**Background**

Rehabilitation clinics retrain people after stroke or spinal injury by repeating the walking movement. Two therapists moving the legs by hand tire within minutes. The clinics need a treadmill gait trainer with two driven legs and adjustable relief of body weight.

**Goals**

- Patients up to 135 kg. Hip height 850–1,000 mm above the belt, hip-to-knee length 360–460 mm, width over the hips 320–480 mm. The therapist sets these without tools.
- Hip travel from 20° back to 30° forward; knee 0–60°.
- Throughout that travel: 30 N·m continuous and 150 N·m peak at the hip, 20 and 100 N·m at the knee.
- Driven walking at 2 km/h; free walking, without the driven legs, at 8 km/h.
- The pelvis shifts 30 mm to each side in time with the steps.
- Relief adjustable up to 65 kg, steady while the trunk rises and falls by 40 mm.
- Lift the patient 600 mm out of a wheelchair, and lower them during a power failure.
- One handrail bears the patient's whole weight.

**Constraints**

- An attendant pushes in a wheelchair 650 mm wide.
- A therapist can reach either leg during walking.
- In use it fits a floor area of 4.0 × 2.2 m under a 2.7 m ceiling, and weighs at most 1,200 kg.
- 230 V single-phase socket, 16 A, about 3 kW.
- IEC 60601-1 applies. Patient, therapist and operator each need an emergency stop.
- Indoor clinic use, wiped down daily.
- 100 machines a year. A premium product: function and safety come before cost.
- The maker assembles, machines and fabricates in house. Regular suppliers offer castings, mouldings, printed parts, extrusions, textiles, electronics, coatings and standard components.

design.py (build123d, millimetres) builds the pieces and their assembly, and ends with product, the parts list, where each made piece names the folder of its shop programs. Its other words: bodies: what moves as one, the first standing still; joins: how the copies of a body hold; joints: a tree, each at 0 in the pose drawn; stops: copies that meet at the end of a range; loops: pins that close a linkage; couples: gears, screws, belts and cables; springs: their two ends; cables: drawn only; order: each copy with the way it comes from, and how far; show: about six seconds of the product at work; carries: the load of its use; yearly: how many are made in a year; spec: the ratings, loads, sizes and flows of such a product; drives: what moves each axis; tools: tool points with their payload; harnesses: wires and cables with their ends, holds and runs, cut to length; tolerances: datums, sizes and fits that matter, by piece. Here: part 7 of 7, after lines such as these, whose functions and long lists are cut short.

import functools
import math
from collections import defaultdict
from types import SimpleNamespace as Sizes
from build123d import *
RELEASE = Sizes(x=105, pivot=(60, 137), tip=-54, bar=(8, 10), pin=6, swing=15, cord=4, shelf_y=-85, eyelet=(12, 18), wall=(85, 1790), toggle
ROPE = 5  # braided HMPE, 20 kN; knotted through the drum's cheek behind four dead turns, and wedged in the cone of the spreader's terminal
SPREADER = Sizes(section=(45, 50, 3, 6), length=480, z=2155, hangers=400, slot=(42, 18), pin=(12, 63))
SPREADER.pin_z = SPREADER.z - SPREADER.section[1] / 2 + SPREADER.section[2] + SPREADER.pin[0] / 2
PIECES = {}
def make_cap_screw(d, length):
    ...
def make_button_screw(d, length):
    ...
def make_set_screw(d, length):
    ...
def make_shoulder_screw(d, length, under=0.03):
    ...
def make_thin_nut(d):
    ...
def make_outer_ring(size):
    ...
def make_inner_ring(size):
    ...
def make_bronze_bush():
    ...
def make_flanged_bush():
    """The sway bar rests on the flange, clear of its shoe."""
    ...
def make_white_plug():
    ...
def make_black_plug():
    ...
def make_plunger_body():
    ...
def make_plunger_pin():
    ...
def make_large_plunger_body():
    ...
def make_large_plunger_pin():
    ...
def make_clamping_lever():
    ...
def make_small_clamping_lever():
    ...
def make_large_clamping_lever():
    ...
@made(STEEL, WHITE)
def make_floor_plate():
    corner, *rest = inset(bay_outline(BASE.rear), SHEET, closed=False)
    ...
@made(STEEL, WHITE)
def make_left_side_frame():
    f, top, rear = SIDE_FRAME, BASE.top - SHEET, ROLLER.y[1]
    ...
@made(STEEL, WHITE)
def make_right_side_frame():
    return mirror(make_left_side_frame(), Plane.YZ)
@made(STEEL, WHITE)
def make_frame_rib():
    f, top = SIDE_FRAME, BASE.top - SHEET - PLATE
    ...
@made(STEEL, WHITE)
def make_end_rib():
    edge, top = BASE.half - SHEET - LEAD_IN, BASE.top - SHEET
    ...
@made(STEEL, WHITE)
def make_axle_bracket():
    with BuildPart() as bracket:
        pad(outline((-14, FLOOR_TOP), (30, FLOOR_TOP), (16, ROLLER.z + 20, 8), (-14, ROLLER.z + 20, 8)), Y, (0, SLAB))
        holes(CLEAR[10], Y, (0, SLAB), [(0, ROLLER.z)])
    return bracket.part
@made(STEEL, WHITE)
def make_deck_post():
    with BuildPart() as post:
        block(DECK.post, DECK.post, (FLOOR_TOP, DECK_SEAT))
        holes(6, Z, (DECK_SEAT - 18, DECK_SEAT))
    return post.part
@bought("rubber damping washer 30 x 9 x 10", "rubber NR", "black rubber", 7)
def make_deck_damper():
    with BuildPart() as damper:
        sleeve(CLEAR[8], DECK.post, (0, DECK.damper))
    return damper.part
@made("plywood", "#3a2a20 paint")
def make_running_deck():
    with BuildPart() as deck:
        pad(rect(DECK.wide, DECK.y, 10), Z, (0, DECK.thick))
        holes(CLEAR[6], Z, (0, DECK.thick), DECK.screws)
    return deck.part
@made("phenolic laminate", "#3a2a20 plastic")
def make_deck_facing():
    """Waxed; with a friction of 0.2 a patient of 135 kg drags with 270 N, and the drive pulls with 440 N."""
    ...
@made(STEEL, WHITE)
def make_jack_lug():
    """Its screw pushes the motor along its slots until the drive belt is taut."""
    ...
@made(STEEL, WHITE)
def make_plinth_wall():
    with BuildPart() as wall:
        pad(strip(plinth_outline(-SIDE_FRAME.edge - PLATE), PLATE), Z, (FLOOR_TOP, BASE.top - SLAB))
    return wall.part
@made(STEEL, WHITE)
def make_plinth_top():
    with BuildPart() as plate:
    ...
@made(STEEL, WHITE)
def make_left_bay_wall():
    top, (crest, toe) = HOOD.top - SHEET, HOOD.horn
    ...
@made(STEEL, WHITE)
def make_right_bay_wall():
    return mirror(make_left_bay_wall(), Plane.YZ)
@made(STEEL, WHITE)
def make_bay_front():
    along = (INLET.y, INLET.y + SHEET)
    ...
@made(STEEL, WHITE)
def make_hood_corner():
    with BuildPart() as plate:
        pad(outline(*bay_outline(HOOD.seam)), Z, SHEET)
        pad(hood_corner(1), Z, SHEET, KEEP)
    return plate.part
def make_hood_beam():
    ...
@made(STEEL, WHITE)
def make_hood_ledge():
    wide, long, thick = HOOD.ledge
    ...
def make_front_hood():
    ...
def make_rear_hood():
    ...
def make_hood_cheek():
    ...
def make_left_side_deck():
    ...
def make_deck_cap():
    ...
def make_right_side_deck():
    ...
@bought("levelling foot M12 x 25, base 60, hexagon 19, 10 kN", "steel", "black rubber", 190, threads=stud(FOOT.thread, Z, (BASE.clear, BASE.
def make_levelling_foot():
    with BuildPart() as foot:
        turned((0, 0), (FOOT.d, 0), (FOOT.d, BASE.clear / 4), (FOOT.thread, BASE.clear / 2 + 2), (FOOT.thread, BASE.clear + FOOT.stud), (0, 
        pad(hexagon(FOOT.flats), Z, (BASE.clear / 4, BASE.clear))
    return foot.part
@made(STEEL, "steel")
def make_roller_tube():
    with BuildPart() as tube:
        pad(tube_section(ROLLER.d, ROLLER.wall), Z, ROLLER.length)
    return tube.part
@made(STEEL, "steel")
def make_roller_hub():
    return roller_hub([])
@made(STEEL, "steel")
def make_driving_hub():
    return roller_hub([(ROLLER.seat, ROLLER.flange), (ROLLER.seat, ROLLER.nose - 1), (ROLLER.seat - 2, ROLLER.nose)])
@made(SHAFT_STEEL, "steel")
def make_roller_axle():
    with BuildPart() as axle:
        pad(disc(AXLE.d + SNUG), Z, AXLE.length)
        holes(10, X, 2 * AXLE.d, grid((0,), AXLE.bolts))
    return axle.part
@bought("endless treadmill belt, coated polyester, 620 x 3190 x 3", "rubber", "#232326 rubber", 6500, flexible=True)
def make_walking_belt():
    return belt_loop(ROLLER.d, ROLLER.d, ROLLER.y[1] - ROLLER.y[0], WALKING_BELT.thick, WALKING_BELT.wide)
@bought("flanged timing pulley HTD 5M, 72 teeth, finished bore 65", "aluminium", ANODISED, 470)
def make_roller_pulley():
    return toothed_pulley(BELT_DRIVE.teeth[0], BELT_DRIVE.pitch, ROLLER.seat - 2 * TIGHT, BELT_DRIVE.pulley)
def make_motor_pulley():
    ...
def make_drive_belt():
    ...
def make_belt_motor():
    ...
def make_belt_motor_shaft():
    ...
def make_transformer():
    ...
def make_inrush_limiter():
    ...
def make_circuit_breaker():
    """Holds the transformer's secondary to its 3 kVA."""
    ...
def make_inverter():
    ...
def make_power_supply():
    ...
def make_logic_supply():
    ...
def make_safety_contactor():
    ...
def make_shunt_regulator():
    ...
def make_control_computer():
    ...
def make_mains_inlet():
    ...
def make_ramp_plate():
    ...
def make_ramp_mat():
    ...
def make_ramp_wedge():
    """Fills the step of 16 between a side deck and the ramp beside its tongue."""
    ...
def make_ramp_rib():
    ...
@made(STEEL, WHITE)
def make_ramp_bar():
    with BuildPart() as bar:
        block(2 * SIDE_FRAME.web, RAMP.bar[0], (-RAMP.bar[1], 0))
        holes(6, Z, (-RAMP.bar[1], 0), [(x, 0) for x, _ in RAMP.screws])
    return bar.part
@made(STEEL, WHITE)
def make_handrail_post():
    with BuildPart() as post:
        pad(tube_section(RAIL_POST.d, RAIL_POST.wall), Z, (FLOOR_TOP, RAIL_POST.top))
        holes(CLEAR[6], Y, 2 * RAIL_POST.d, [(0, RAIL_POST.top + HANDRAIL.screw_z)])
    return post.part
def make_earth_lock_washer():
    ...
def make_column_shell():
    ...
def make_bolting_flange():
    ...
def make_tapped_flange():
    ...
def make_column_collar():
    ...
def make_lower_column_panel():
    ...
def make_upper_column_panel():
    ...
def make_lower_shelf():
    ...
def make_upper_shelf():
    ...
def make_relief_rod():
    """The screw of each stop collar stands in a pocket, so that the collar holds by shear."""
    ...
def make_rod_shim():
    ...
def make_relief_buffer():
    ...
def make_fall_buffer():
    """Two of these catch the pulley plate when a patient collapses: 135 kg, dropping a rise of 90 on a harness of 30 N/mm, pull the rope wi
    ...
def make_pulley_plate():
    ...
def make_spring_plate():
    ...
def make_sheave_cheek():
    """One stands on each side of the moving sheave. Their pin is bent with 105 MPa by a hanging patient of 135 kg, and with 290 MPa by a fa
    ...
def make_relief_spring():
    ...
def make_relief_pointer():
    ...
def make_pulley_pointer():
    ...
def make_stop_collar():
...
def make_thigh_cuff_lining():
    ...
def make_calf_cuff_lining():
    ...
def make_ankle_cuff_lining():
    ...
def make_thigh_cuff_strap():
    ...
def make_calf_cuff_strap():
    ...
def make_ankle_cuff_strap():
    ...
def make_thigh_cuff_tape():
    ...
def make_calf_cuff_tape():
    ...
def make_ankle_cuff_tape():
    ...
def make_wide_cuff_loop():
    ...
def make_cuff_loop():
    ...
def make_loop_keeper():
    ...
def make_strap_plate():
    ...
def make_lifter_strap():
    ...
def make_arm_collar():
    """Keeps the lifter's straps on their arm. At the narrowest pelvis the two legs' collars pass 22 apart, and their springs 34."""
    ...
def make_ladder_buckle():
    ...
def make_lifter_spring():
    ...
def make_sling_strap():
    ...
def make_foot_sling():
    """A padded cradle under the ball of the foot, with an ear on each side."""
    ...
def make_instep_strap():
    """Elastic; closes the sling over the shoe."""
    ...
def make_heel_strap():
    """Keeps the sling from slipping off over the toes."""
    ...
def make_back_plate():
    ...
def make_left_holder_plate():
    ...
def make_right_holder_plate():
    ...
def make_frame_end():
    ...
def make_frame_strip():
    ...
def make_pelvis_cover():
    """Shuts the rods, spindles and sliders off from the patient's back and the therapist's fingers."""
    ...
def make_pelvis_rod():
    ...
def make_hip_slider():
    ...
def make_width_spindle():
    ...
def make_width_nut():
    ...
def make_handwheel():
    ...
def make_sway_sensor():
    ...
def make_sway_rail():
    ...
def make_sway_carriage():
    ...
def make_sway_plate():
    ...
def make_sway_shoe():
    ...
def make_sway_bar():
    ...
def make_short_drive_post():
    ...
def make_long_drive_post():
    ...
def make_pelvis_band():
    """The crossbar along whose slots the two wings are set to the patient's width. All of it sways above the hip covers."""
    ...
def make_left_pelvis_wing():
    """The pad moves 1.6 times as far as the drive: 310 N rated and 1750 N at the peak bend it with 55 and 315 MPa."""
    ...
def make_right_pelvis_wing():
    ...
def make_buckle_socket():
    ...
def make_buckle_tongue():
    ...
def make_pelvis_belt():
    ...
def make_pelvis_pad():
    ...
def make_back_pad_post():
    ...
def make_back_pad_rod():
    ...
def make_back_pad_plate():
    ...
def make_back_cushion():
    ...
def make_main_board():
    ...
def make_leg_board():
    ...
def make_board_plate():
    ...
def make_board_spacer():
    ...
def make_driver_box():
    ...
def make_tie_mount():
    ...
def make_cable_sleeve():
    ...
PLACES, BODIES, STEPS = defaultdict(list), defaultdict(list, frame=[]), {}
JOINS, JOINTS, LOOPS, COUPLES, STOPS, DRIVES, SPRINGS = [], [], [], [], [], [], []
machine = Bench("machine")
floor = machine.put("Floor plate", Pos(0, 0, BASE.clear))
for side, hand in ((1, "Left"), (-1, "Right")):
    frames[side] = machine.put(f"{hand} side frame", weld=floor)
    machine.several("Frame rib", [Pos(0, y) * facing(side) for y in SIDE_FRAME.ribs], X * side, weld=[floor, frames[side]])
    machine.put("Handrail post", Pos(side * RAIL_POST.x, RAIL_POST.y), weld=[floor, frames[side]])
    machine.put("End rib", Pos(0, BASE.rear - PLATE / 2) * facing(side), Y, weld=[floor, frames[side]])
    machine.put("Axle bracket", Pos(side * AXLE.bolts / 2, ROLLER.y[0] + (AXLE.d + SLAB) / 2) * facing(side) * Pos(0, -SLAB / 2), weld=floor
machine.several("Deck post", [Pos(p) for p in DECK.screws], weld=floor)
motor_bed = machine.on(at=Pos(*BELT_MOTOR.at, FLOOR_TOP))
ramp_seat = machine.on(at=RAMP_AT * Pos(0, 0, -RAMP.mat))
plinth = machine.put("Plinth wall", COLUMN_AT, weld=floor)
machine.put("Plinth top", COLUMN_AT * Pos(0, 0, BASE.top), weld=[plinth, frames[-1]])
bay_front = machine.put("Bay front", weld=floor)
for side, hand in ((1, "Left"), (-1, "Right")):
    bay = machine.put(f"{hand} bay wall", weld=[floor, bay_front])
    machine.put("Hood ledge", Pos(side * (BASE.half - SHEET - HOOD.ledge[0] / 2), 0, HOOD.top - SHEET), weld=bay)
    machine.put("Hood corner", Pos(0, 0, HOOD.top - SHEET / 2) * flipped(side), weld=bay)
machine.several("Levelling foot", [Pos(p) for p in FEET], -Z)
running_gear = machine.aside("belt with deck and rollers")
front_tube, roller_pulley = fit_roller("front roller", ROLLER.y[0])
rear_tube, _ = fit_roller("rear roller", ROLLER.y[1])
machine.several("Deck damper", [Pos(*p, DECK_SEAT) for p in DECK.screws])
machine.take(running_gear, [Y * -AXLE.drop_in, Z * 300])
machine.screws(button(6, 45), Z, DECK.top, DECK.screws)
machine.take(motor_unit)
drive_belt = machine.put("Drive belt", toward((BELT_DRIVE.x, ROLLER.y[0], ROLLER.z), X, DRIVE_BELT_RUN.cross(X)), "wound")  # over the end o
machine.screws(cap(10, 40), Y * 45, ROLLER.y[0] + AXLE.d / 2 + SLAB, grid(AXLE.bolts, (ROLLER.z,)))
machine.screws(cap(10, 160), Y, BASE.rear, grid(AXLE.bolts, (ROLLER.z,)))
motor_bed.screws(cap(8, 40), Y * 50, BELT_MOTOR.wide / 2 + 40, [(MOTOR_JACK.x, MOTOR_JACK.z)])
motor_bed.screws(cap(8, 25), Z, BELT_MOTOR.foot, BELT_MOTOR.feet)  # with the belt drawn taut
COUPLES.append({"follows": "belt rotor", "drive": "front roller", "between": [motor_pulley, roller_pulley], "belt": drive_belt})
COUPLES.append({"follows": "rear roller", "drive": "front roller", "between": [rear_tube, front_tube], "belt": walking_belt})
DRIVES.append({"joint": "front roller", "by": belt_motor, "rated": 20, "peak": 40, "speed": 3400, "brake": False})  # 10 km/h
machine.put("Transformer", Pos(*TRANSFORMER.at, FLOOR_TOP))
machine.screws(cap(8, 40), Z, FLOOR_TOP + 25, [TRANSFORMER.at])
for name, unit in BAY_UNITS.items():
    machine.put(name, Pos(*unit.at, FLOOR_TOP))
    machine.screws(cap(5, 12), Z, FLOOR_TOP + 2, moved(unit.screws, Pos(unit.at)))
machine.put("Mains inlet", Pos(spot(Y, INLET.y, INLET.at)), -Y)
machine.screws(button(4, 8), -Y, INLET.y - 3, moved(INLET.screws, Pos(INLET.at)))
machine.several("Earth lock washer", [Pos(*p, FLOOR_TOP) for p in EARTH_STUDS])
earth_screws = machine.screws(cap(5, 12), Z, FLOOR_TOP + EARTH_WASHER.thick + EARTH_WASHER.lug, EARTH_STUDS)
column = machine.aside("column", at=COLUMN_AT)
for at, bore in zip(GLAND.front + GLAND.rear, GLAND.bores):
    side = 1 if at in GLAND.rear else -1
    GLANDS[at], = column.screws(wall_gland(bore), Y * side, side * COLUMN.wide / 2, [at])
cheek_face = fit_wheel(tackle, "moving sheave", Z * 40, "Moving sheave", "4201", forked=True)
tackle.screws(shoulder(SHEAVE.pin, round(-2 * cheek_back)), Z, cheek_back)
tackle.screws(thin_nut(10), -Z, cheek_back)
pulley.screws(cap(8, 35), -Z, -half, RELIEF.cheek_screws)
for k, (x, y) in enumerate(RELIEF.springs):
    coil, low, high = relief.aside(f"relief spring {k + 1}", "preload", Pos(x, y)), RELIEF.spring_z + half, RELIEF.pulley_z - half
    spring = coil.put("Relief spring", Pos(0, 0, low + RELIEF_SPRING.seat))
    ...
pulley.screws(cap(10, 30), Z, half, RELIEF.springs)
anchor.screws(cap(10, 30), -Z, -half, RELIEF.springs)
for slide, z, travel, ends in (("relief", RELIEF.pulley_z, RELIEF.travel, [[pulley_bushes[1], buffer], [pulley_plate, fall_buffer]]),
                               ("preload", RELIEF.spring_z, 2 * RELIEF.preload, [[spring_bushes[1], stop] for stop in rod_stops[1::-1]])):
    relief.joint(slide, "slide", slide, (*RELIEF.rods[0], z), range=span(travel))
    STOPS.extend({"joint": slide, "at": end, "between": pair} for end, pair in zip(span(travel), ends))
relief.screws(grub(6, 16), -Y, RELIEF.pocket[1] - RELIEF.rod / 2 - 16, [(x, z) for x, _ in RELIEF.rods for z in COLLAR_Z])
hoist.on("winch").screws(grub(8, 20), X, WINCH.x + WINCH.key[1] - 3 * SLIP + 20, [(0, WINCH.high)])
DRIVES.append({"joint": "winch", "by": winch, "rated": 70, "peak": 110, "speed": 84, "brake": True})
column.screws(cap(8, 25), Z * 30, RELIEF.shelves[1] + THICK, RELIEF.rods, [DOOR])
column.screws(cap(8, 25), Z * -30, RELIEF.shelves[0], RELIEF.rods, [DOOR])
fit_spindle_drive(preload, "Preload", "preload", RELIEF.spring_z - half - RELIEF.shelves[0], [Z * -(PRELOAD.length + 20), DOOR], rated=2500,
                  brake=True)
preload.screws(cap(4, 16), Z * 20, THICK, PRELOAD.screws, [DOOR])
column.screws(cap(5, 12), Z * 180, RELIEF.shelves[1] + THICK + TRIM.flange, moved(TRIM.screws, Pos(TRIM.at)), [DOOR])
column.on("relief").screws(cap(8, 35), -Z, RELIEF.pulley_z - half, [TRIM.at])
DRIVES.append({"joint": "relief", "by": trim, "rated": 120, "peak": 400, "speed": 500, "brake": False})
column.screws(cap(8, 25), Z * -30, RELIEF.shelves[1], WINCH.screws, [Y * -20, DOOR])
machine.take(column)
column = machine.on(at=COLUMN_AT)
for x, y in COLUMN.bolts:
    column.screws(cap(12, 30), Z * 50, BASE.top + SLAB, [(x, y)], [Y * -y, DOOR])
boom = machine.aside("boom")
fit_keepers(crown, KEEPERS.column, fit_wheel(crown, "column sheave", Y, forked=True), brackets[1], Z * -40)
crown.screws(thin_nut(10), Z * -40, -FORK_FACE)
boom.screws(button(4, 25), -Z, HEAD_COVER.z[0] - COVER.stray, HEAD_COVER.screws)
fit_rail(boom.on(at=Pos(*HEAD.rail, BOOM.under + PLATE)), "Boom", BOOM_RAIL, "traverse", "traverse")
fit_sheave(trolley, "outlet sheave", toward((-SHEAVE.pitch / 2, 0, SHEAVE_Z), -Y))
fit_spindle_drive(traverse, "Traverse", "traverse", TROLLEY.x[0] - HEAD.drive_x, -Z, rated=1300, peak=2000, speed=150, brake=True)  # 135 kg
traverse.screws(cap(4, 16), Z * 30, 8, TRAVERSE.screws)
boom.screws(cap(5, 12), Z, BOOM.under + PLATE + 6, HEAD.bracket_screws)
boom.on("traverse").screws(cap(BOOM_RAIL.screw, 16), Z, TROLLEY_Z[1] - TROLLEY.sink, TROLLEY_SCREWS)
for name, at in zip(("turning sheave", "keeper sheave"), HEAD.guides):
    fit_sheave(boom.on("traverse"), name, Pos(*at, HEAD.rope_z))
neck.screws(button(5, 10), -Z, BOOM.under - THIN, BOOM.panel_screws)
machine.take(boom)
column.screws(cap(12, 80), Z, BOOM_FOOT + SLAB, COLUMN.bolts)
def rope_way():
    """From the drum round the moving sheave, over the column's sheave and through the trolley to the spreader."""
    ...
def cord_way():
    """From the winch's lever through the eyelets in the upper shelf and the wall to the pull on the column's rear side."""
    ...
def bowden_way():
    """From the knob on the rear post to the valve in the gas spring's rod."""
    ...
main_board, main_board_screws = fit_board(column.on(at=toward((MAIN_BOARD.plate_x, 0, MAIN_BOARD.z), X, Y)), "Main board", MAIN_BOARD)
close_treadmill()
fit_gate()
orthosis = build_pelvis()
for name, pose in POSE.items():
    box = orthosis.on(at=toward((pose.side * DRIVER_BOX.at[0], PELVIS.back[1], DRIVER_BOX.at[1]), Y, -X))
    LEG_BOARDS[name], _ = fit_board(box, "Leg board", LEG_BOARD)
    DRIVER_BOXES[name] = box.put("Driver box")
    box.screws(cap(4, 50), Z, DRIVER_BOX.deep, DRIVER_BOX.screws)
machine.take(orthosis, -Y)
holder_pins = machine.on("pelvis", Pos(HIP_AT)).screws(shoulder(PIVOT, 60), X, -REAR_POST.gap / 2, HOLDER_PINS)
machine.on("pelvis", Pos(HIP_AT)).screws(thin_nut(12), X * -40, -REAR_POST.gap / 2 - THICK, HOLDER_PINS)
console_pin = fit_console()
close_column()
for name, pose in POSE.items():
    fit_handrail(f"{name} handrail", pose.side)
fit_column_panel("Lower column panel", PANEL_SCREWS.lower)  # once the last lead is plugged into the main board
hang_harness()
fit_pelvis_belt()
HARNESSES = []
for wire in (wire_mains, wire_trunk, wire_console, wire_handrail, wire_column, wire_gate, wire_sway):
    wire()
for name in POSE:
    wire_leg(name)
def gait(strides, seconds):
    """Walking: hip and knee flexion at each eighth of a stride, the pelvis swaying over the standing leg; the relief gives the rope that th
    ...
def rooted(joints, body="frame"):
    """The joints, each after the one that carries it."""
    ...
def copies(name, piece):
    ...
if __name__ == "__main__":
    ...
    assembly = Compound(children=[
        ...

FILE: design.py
        *copies("Button screw M6x45", make_button_screw(6, 45)),  # Button screw M6x45
        *copies("Belt motor", make_belt_motor()),  # Belt motor
        *copies("Belt motor shaft", make_belt_motor_shaft()),  # Belt motor shaft
        *copies("Motor pulley", make_motor_pulley()),  # Motor pulley
        *copies("Drive belt", make_drive_belt()),  # Drive belt
        *copies("Cap screw M10x40", make_cap_screw(10, 40)),  # Cap screw M10x40
        *copies("Cap screw M10x160", make_cap_screw(10, 160)),  # Cap screw M10x160
        *copies("Cap screw M8x40", make_cap_screw(8, 40)),  # Cap screw M8x40
        *copies("Cap screw M8x25", make_cap_screw(8, 25)),  # Cap screw M8x25
        *copies("Transformer", make_transformer()),  # Transformer
        *copies("Inverter", make_inverter()),  # Inverter
        *copies("Cap screw M5x12", make_cap_screw(5, 12)),  # Cap screw M5x12
        *copies("Power supply", make_power_supply()),  # Power supply
        *copies("Logic supply", make_logic_supply()),  # Logic supply
        *copies("Safety contactor", make_safety_contactor()),  # Safety contactor

        *copies("Shunt regulator", make_shunt_regulator()),  # Shunt regulator
        *copies("Control computer", make_control_computer()),  # Control computer
        *copies("Inrush limiter", make_inrush_limiter()),  # Inrush limiter
        *copies("Circuit breaker", make_circuit_breaker()),  # Circuit breaker
        *copies("Mains inlet", make_mains_inlet()),  # Mains inlet
        *copies("Button screw M4x8", make_button_screw(4, 8)),  # Button screw M4x8
        *copies("Earth lock washer", make_earth_lock_washer()),  # Earth lock washer
        *copies("Column shell", make_column_shell()),  # Column shell
        *copies("Lower shelf", make_lower_shelf()),  # Lower shelf
        *copies("Upper shelf", make_upper_shelf()),  # Upper shelf
        *copies("Board plate", make_board_plate()),  # Board plate
        *copies("Bolting flange", make_bolting_flange()),  # Bolting flange
        *copies("Tapped flange", make_tapped_flange()),  # Tapped flange
        *copies("Hinge lug", make_hinge_lug()),  # Hinge lug
        *copies("Latch plate", make_latch_plate()),  # Latch plate
        *copies("Brake tab", make_brake_tab()),  # Brake tab
        *copies("Lowering knob", make_lowering_knob()),  # Lowering knob
        *copies("Panel nut", make_panel_nut()),  # Panel nut
        *copies("Key switch", make_key_switch()),  # Key switch
        *copies("Cord eyelet", make_cord_eyelet()),  # Cord eyelet
        *copies("Wall gland 11", make_wall_gland(11)),  # Wall gland 11
        *copies("Wall gland 9", make_wall_gland(9)),  # Wall gland 9
        *copies("Wall gland 7", make_wall_gland(7)),  # Wall gland 7
        *copies("Pulley plate", make_pulley_plate()),  # Pulley plate
        *copies("Bronze bush", make_bronze_bush()),  # Bronze bush
        *copies("Sheave cheek", make_sheave_cheek()),  # Sheave cheek
        *copies("Moving sheave", make_moving_sheave()),  # Moving sheave
        *copies("Outer ring 4201", make_outer_ring(4201)),  # Outer ring 4201
        *copies("Inner ring 4201", make_inner_ring(4201)),  # Inner ring 4201
        *copies("Shim ring", make_shim_ring()),  # Shim ring
        *copies("Rope keeper", make_rope_keeper()),  # Rope keeper
        *copies("Shoulder screw 12x50", make_shoulder_screw(12, 50)),  # Shoulder screw 12x50
        *copies("Thin nut M10", make_thin_nut(10)),  # Thin nut M10
        *copies("Cap screw M8x35", make_cap_screw(8, 35)),  # Cap screw M8x35
        *copies("Relief spring", make_relief_spring()),  # Relief spring
        *copies("Eye nut", make_eye_nut()),  # Eye nut
        *copies("Cap screw M10x30", make_cap_screw(10, 30)),  # Cap screw M10x30
        *copies("Spring plate", make_spring_plate()),  # Spring plate
        *copies("Stop collar", make_stop_collar()),  # Stop collar
        *copies("Relief buffer", make_relief_buffer()),  # Relief buffer
        *copies("Relief rod", make_relief_rod()),  # Relief rod
        *copies("Fall buffer", make_fall_buffer()),  # Fall buffer
        *copies("Stop sleeve", make_stop_sleeve()),  # Stop sleeve
        *copies("Rod shim", make_rod_shim()),  # Rod shim
        *copies("Set screw M6x16", make_set_screw(6, 16)),  # Set screw M6x16
        *copies("Winch gear motor", make_winch_gear_motor()),  # Winch gear motor
        *copies("Winch shaft", make_winch_shaft()),  # Winch shaft
        *copies("Winch lever", make_winch_lever()),  # Winch lever
        *copies("Winch drum", make_winch_drum()),  # Winch drum
        *copies("Set screw M8x20", make_set_screw(8, 20)),  # Set screw M8x20
        *copies("Preload motor", make_preload_motor()),  # Preload motor
        *copies("Preload spindle", make_preload_spindle()),  # Preload spindle
        *copies("Preload nut", make_preload_nut()),  # Preload nut
        *copies("Cap screw M4x16", make_cap_screw(4, 16)),  # Cap screw M4x16
        *copies("Trim stator", make_trim_stator()),  # Trim stator
        *copies("Trim slider", make_trim_slider()),  # Trim slider
        *copies("Pulley pointer", make_pulley_pointer()),  # Pulley pointer
        *copies("Relief pointer", make_relief_pointer()),  # Relief pointer
        *copies("Cap screw M12x30", make_cap_screw(12, 30)),  # Cap screw M12x30
        *copies("Boom wall", make_boom_wall()),  # Boom wall
        *copies("Sheave bracket", make_sheave_bracket()),  # Sheave bracket
        *copies("Boom throat", make_boom_throat()),  # Boom throat
        *copies("Head wall", make_head_wall()),  # Head wall
        *copies("Boom floor", make_boom_floor()),  # Boom floor
        *copies("Boom bar", make_boom_bar()),  # Boom bar
        *copies("Sheave", make_sheave()),  # Sheave
        *copies("Outer ring 6201", make_outer_ring(6201)),  # Outer ring 6201
        *copies("Inner ring 6201", make_inner_ring(6201)),  # Inner ring 6201
        *copies("Load pin", make_load_pin()),  # Load pin
        *copies("Head cover", make_head_cover()),  # Head cover
        *copies("Cover spacer", make_cover_spacer()),  # Cover spacer
        *copies("Button screw M4x25", make_button_screw(4, 25)),  # Button screw M4x25
        *copies("Boom rail", make_boom_rail()),  # Boom rail
        *copies("Boom carriage", make_boom_carriage()),  # Boom carriage
        *copies("Cap screw M5x16", make_cap_screw(5, 16)),  # Cap screw M5x16
        *copies("Trolley", make_trolley()),  # Trolley
        *copies("Shoulder screw 12x12", make_shoulder_screw(12, 12)),  # Shoulder screw 12x12
        *copies("Traverse bracket", make_traverse_bracket()),  # Traverse bracket
        *copies("Traverse motor", make_traverse_motor()),  # Traverse motor
        *copies("Traverse spindle", make_traverse_spindle()),  # Traverse spindle
        *copies("Traverse nut", make_traverse_nut()),  # Traverse nut
        *copies("Boom panel", make_boom_panel()),  # Boom panel
        *copies("Button screw M5x10", make_button_screw(5, 10)),  # Button screw M5x10
        *copies("Column collar", make_column_collar()),  # Column collar
        *copies("Cap screw M12x80", make_cap_screw(12, 80)),  # Cap screw M12x80
        *copies("Board spacer", make_board_spacer()),  # Board spacer
        *copies("Main board", make_main_board()),  # Main board
        *copies("Cap screw M3x16", make_cap_screw(3, 16)),  # Cap screw M3x16
        *copies("Left side deck", make_left_side_deck()),  # Left side deck
        *copies("Right side deck", make_right_side_deck()),  # Right side deck
        *copies("Deck cap", make_deck_cap()),  # Deck cap
        *copies("Rear hood", make_rear_hood()),  # Rear hood
        *copies("Hood cheek", make_hood_cheek()),  # Hood cheek
        *copies("Hood beam", make_hood_beam()),  # Hood beam
        *copies("Front hood", make_front_hood()),  # Front hood
        *copies("Ramp plate", make_ramp_plate()),  # Ramp plate
        *copies("Ramp rib", make_ramp_rib()),  # Ramp rib
        *copies("Ramp mat", make_ramp_mat()),  # Ramp mat
        *copies("Ramp wedge", make_ramp_wedge()),  # Ramp wedge
        *copies("Button screw M6x16", make_button_screw(6, 16)),  # Button screw M6x16
        *copies("Post foot", make_post_foot()),  # Post foot
        *copies("Post lug", make_post_lug()),  # Post lug
        *copies("Left post cheek", make_left_post_cheek()),  # Left post cheek
        *copies("Right post cheek", make_right_post_cheek()),  # Right post cheek
        *copies("Post shell", make_post_shell()),  # Post shell
        *copies("Post cap", make_post_cap()),  # Post cap
        *copies("Gate arm", make_gate_arm()),  # Gate arm
        *copies("Gate stile", make_gate_stile()),  # Gate stile
        *copies("Stile cap", make_stile_cap()),  # Stile cap
        *copies("Lower link", make_lower_link()),  # Lower link
        *copies("Link lug", make_link_lug()),  # Link lug
        *copies("Gas spring rod", make_gas_spring_rod()),  # Gas spring rod
        *copies("Gas spring tube", make_gas_spring_tube()),  # Gas spring tube
        *copies("Clevis pin", make_clevis_pin()),  # Clevis pin
        *copies("Circlip", make_circlip()),  # Circlip
        *copies("Upper link", make_upper_link()),  # Upper link
        *copies("Upper link nose", make_upper_link_nose()),  # Upper link nose
        *copies("Black plug", make_black_plug()),  # Black plug
        *copies("Shoulder screw 16x60", make_shoulder_screw(16, 60)),  # Shoulder screw 16x60
        *copies("Thin nut M12", make_thin_nut(12)),  # Thin nut M12
        *copies("Post front", make_post_front()),  # Post front
        *copies("Lift release", make_lift_release()),  # Lift release
        *copies("Button screw M5x16", make_button_screw(5, 16)),  # Button screw M5x16
        *copies("Shoulder screw 16x50", make_shoulder_screw(16, 50)),  # Shoulder screw 16x50
        *copies("Large plunger body", make_large_plunger_body()),  # Large plunger body
        *copies("Large plunger pin", make_large_plunger_pin()),  # Large plunger pin
        *copies("Back plate", make_back_plate()),  # Back plate
        *copies("Left holder plate", make_left_holder_plate()),  # Left holder plate
        *copies("Right holder plate", make_right_holder_plate()),  # Right holder plate
        *copies("Cap screw M5x20", make_cap_screw(5, 20)),  # Cap screw M5x20
        *copies("Hip slider", make_hip_slider()),  # Hip slider
        *copies("Width nut", make_width_nut()),  # Width nut
        *copies("Width spindle", make_width_spindle()),  # Width spindle
        *copies("Pelvis rod", make_pelvis_rod()),  # Pelvis rod
        *copies("Frame end", make_frame_end()),  # Frame end
        *copies("Cap screw M8x30", make_cap_screw(8, 30)),  # Cap screw M8x30
        *copies("Handwheel", make_handwheel()),  # Handwheel
        *copies("Set screw M6x8", make_set_screw(6, 8)),  # Set screw M6x8
        *copies("Cap screw M6x20", make_cap_screw(6, 20)),  # Cap screw M6x20
        *copies("Sway plate", make_sway_plate()),  # Sway plate
        *copies("Sway sensor", make_sway_sensor()),  # Sway sensor
        *copies("Cap screw M4x20", make_cap_screw(4, 20)),  # Cap screw M4x20
        *copies("Sway rail", make_sway_rail()),  # Sway rail
        *copies("Sway carriage", make_sway_carriage()),  # Sway carriage
        *copies("Sway shoe", make_sway_shoe()),  # Sway shoe
        *copies("Cap screw M4x12", make_cap_screw(4, 12)),  # Cap screw M4x12
        *copies("Sway bar", make_sway_bar()),  # Sway bar
        *copies("Flanged bush", make_flanged_bush()),  # Flanged bush
        *copies("Shoulder screw 16x20", make_shoulder_screw(16, 20)),  # Shoulder screw 16x20
        *copies("Nut sleeve", make_nut_sleeve()),  # Nut sleeve
        *copies("Nut pulley", make_nut_pulley()),  # Nut pulley
        *copies("Motor plate", make_motor_plate()),  # Motor plate
        *copies("Outer ring 7003", make_outer_ring(7003)),  # Outer ring 7003
        *copies("Inner ring 7003", make_inner_ring(7003)),  # Inner ring 7003
        *copies("Lock nut", make_lock_nut()),  # Lock nut
        *copies("Guide cylinder", make_guide_cylinder()),  # Guide cylinder
        *copies("Cap screw M4x40", make_cap_screw(4, 40)),  # Cap screw M4x40
        *copies("Servo stator", make_servo_stator()),  # Servo stator
        *copies("Servo rotor", make_servo_rotor()),  # Servo rotor
        *copies("Cap screw M3x10", make_cap_screw(3, 10)),  # Cap screw M3x10
        *copies("Servo pulley", make_servo_pulley()),  # Servo pulley
        *copies("Servo belt", make_servo_belt()),  # Servo belt
        *copies("Belt guard", make_belt_guard()),  # Belt guard
        *copies("Cap screw M3x25", make_cap_screw(3, 25)),  # Cap screw M3x25
        *copies("Ball nut", make_ball_nut()),  # Ball nut
        *copies("Ball screw", make_ball_screw()),  # Ball screw
        *copies("Knee ball nut", make_knee_ball_nut()),  # Knee ball nut
        *copies("Knee ball screw", make_knee_ball_screw()),  # Knee ball screw
        *copies("Force sensor", make_force_sensor()),  # Force sensor
        *copies("Thin nut M8", make_thin_nut(8)),  # Thin nut M8
        *copies("Drive eye", make_drive_eye()),  # Drive eye
        *copies("Needle bearing", make_needle_bearing()),  # Needle bearing
        *copies("Short drive post", make_short_drive_post()),  # Short drive post
        *copies("Drive pin", make_drive_pin()),  # Drive pin
        *copies("Long drive post", make_long_drive_post()),  # Long drive post
        *copies("Pelvis band", make_pelvis_band()),  # Pelvis band
        *copies("Left pelvis wing", make_left_pelvis_wing()),  # Left pelvis wing
        *copies("Clamping lever", make_clamping_lever()),  # Clamping lever
        *copies("Buckle socket", make_buckle_socket()),  # Buckle socket
        *copies("Button screw M4x10", make_button_screw(4, 10)),  # Button screw M4x10
        *copies("Pelvis pad", make_pelvis_pad()),  # Pelvis pad
        *copies("Right pelvis wing", make_right_pelvis_wing()),  # Right pelvis wing
        *copies("Frame strip", make_frame_strip()),  # Frame strip
        *copies("Pelvis cover", make_pelvis_cover()),  # Pelvis cover
        *copies("Back pad post", make_back_pad_post()),  # Back pad post
        *copies("Cuff block", make_cuff_block()),  # Cuff block
        *copies("Small clamping lever", make_small_clamping_lever()),  # Small clamping lever
        *copies("Back pad plate", make_back_pad_plate()),  # Back pad plate
        *copies("Back pad rod", make_back_pad_rod()),  # Back pad rod
        *copies("Back cushion", make_back_cushion()),  # Back cushion
        *copies("Knee fork", make_knee_fork()),  # Knee fork
        *copies("Thigh tube", make_thigh_tube()),  # Thigh tube
        *copies("Set screw M6x6", make_set_screw(6, 6)),  # Set screw M6x6
        *copies("Thigh collar", make_thigh_collar()),  # Thigh collar
        *copies("Cover pad", make_cover_pad()),  # Cover pad
        *copies("Outer ring 7004", make_outer_ring(7004)),  # Outer ring 7004
        *copies("Inner ring 7004", make_inner_ring(7004)),  # Inner ring 7004
        *copies("Shank head", make_shank_head()),  # Shank head
        *copies("Joint shaft", make_joint_shaft()),  # Joint shaft
        *copies("Joint nut", make_joint_nut()),  # Joint nut
        *copies("Potentiometer", make_potentiometer()),  # Potentiometer
        *copies("Potentiometer shaft", make_potentiometer_shaft()),  # Potentiometer shaft
        *copies("Shank tube", make_shank_tube()),  # Shank tube
        *copies("Shank collar", make_shank_collar()),  # Shank collar
        *copies("Shank bar", make_shank_bar()),  # Shank bar
        *copies("Plunger body", make_plunger_body()),  # Plunger body
        *copies("Plunger pin", make_plunger_pin()),  # Plunger pin
        *copies("Buffer ring", make_buffer_ring()),  # Buffer ring
        *copies("Thin nut M6", make_thin_nut(6)),  # Thin nut M6
        *copies("Cover rib", make_cover_rib()),  # Cover rib
        *copies("Cap screw M4x10", make_cap_screw(4, 10)),  # Cap screw M4x10
        *copies("Cable sleeve", make_cable_sleeve()),  # Cable sleeve
        *copies("Hip plate", make_hip_plate()),  # Hip plate
        *copies("Hip liner", make_hip_liner()),  # Hip liner
        *copies("Hip fork", make_hip_fork()),  # Hip fork
        *copies("Thigh bar", make_thigh_bar()),  # Thigh bar
        *copies("Drive anchor", make_drive_anchor()),  # Drive anchor
        *copies("Cap screw M8x65", make_cap_screw(8, 65)),  # Cap screw M8x65
        *copies("Cap screw M6x65", make_cap_screw(6, 65)),  # Cap screw M6x65
        *copies("Left outer thigh cover", make_left_outer_thigh_cover()),  # Left outer thigh cover
        *copies("Left inner thigh cover", make_left_inner_thigh_cover()),  # Left inner thigh cover
        *copies("White plug", make_white_plug()),  # White plug
        *copies("Left hip cover", make_left_hip_cover()),  # Left hip cover
        *copies("Cuff arm", make_cuff_arm()),  # Cuff arm
        *copies("Cuff base", make_cuff_base()),  # Cuff base
        *copies("Cuff rail", make_cuff_rail()),  # Cuff rail
        *copies("Cuff carriage", make_cuff_carriage()),  # Cuff carriage
        *copies("Cap screw M3x8", make_cap_screw(3, 8)),  # Cap screw M3x8
        *copies("Thigh cuff", make_thigh_cuff()),  # Thigh cuff
        *copies("Button screw M3x8", make_button_screw(3, 8)),  # Button screw M3x8
        *copies("Thigh cuff lining", make_thigh_cuff_lining()),  # Thigh cuff lining
        *copies("Wide cuff loop", make_wide_cuff_loop()),  # Wide cuff loop
        *copies("Loop keeper", make_loop_keeper()),  # Loop keeper
        *copies("Thigh cuff strap", make_thigh_cuff_strap()),  # Thigh cuff strap
        *copies("Thigh cuff tape", make_thigh_cuff_tape()),  # Thigh cuff tape
        *copies("Strap plate", make_strap_plate()),  # Strap plate
        *copies("Calf cuff", make_calf_cuff()),  # Calf cuff
        *copies("Calf cuff lining", make_calf_cuff_lining()),  # Calf cuff lining
        *copies("Cuff loop", make_cuff_loop()),  # Cuff loop
        *copies("Calf cuff strap", make_calf_cuff_strap()),  # Calf cuff strap
        *copies("Calf cuff tape", make_calf_cuff_tape()),  # Calf cuff tape
        *copies("Ankle cuff", make_ankle_cuff()),  # Ankle cuff
        *copies("Ankle cuff lining", make_ankle_cuff_lining()),  # Ankle cuff lining
        *copies("Ankle cuff strap", make_ankle_cuff_strap()),  # Ankle cuff strap
        *copies("Ankle cuff tape", make_ankle_cuff_tape()),  # Ankle cuff tape
        *copies("Lifter spring", make_lifter_spring()),  # Lifter spring
        *copies("Ladder buckle", make_ladder_buckle()),  # Ladder buckle
        *copies("Lifter strap", make_lifter_strap()),  # Lifter strap
        *copies("Sling strap", make_sling_strap()),  # Sling strap
        *copies("Foot sling", make_foot_sling()),  # Foot sling
        *copies("Instep strap", make_instep_strap()),  # Instep strap
        *copies("Heel strap", make_heel_strap()),  # Heel strap
        *copies("Arm collar", make_arm_collar()),  # Arm collar
        *copies("Right outer thigh cover", make_right_outer_thigh_cover()),  # Right outer thigh cover
        *copies("Right inner thigh cover", make_right_inner_thigh_cover()),  # Right inner thigh cover
        *copies("Right hip cover", make_right_hip_cover()),  # Right hip cover
        *copies("Leg board", make_leg_board()),  # Leg board
        *copies("Driver box", make_driver_box()),  # Driver box
        *copies("Cap screw M4x50", make_cap_screw(4, 50)),  # Cap screw M4x50
        *copies("Console arm", make_console_arm()),  # Console arm
        *copies("Console heel", make_console_heel()),  # Console heel
        *copies("Console post", make_console_post()),  # Console post
        *copies("Console tray", make_console_tray()),  # Console tray
        *copies("Keyboard shelf", make_keyboard_shelf()),  # Keyboard shelf
        *copies("Tray lid", make_tray_lid()),  # Tray lid
        *copies("Stop box", make_stop_box()),  # Stop box
        *copies("Stop button", make_stop_button()),  # Stop button
        *copies("Screen stand", make_screen_stand()),  # Screen stand
        *copies("Screen case", make_screen_case()),  # Screen case
        *copies("Screen glass", make_screen_glass()),  # Screen glass
        *copies("Hand control", make_hand_control()),  # Hand control
        *copies("Hand stop button", make_hand_stop_button()),  # Hand stop button
        *copies("Holding magnet", make_holding_magnet()),  # Holding magnet
        *copies("Upper column panel", make_upper_column_panel()),  # Upper column panel
        *copies("Boom lid", make_boom_lid()),  # Boom lid
        *copies("Cord pull", make_cord_pull()),  # Cord pull
        *copies("Post ring", make_post_ring()),  # Post ring
        *copies("Handrail stem", make_handrail_stem()),  # Handrail stem
        *copies("Stem cap", make_stem_cap()),  # Stem cap
        *copies("Handrail arm", make_handrail_arm()),  # Handrail arm
        *copies("Right handrail arm", make_right_handrail_arm()),  # Right handrail arm
        *copies("Arm hub", make_arm_hub()),  # Arm hub
        *copies("Set screw M8x16", make_set_screw(8, 16)),  # Set screw M8x16
        *copies("Stem plug", make_stem_plug()),  # Stem plug
        *copies("Large clamping lever", make_large_clamping_lever()),  # Large clamping lever
        *copies("Knob boss", make_knob_boss()),  # Knob boss
        *copies("Arm mouth", make_arm_mouth()),  # Arm mouth
        *copies("Handrail", make_handrail()),  # Handrail
        *copies("Rail key", make_rail_key()),  # Rail key
        *copies("Star knob", make_star_knob()),  # Star knob
        *copies("Post head", make_post_head()),  # Post head
        *copies("Post piston", make_post_piston()),  # Post piston
        *copies("Button screw M6x12", make_button_screw(6, 12)),  # Button screw M6x12
        *copies("Rail stop box", make_rail_stop_box()),  # Rail stop box
        *copies("Rail stop button", make_rail_stop_button()),  # Rail stop button
        *copies("Lower column panel", make_lower_column_panel()),  # Lower column panel
        *copies("Spreader bar", make_spreader_bar()),  # Spreader bar
        *copies("Hanger pin", make_hanger_pin()),  # Hanger pin
        *copies("Rope terminal", make_rope_terminal()),  # Rope terminal
        *copies("Spreader buffer", make_spreader_buffer()),  # Spreader buffer
        *copies("Spreader plug", make_spreader_plug()),  # Spreader plug
        *copies("Karabiner", make_karabiner()),  # Karabiner
        *copies("Hanger strap", make_hanger_strap()),  # Hanger strap
        *copies("Hanger bridge", make_hanger_bridge()),  # Hanger bridge
        *copies("Strap adjuster", make_strap_adjuster()),  # Strap adjuster
        *copies("Shoulder strap", make_shoulder_strap()),  # Shoulder strap
        *copies("Loop buckle", make_loop_buckle()),  # Loop buckle
        *copies("Leg loop", make_leg_loop()),  # Leg loop
        *copies("Right leg loop", make_right_leg_loop()),  # Right leg loop
        *copies("Mirrored shoulder strap", make_mirrored_shoulder_strap()),  # Mirrored shoulder strap
        *copies("Vest strap", make_vest_strap()),  # Vest strap
        *copies("Loop tongue", make_loop_tongue()),  # Loop tongue
        *copies("Loop tab", make_loop_tab()),  # Loop tab
        *copies("Groin pad", make_groin_pad()),  # Groin pad
        *copies("Groin pad lining", make_groin_pad_lining()),  # Groin pad lining
        *copies("Harness vest", make_harness_vest()),  # Harness vest
        *copies("Vest lining", make_vest_lining()),  # Vest lining
        *copies("Harness belt", make_harness_belt()),  # Harness belt
        *copies("Harness buckle", make_harness_buckle()),  # Harness buckle
        *copies("Pelvis belt", make_pelvis_belt()),  # Pelvis belt
        *copies("Buckle tongue", make_buckle_tongue()),  # Buckle tongue
        *copies("Tie mount", make_tie_mount()),  # Tie mount
    ])

product = {
    "name": "Treadmill gait trainer with two driven legs",
    "yearly": 100,

    "pieces": PIECES,
    "bodies": BODIES,
    "joins": JOINS,
    "joints": rooted(JOINTS),
    "stops": STOPS,
    "loops": LOOPS,
    "couples": COUPLES,
    "springs": SPRINGS,
    "drives": DRIVES,
    "tools": [{"on": "Spreader bar-1", "at": [0, 0, SPREADER.z], "payload_kg": 135}],
    # Rails
    #   230 V, 14 A at most: inlet with mains switch and 16 A breaker, inrush limiter (Mains), isolating transformer with its thermal cut-out (Primary)
    #   230 V isolated, 13 A: two-pole breaker (Secondary), then the inverter, the logic supply and the safety contactor (Isolated mains). Each branch is wired for its own full load, but they
    #     never coincide: with the legs the belt runs at 3.2 km/h at most, 3 + 8 + 1 = 12 A; at 10 km/h the legs are parked and only the hoist works, 9 + 3 + 1 = 13 A
    #   48 V, 31 A, 62 A peak: power supply, fed only through the safety contactor (Switched mains), to the main board (Trunk), fused there into four rails:
    #     LEFT 15 A: left hip and knee, 6.2 A; RIGHT 15 A: right hip, knee and sway, 9.3 A; BOOM 10 A: trim and traverse, 8 A; HOIST 10 A: winch and preload, 6.5 A
    #     what braking legs feed back goes into the shunt regulator, which stays on the rail after a stop (Shunt)
    #   48 V, 3 A: logic supply to the main board (Trunk), fused there as LOGIC 3 A: computer, screen, converters, brakes
    #   24 V, 0.3 A from LOGIC: safety contactor, end switches; 5 V, 0.5 A from LOGIC on each board: module logic, encoders, sensors, hand control
    # Loads, each with its driver or input and its harness
    #   belt motor, 6 A: inverter (Belt motor); its safe-torque-off inputs and CAN come from the main board (Trunk)
    #   winch motor, 5 A, with encoder, end switches and brake: module A1 and Q1 of the main board (Hoist); lowering knob: input of A1 (Switches)
    #   preload, 1.5 A, trim, 3 A, and traverse, 5 A, each with its encoder: modules A2 to A4; traverse brake: Q2; load pin: analogue input of A3 (Hoist)
    #   hip and knee motors, 3.1 A, 17 A peak, each with encoder, force sensor and potentiometer: modules A1 and A2 of their leg board (Left leg, Right leg)
    #   sway motor with encoder, force sensor and position sensor: module A3 of the right leg board (Sway); both leg boards hang on the main board and end the CAN bus (Orthosis feed)
    # Stop: the key (Switches) feeds and resets the safety contactor, which watches two loops through the stop buttons of the console (Console), the therapist (Hand control)
    #   and the patient (Rail stop). When it drops, it cuts the mains of every 48 V drive, the winch too; its outputs SAFE and RUN take the enable from all modules and the inverter,
    #   and Q3 lets both brakes close. The cord on the column lowers the patient without power
    "harnesses": HARNESSES,
    "cables": [{"d": ROPE, "finish": "white rope", "through": rope_way()}, {"d": RELEASE.cord, "finish": "white rope", "through": cord_way()},
               {"d": RELEASE.cord, "finish": "black plastic", "through": bowden_way()}],
    "order": machine.steps,
    "show": gait(2, 3),
    "tolerances": {"together": [["Left holder plate", "Right holder plate"]]},  # their pin holes are drilled through both, clamped as a pair
    "carries": [{"on": ["Deck facing-1"], "newtons": 1350}],
    "spec": {"grams": 1000000, "volts": 230, "watts": 3000},  # about 1,000 kg in all
}
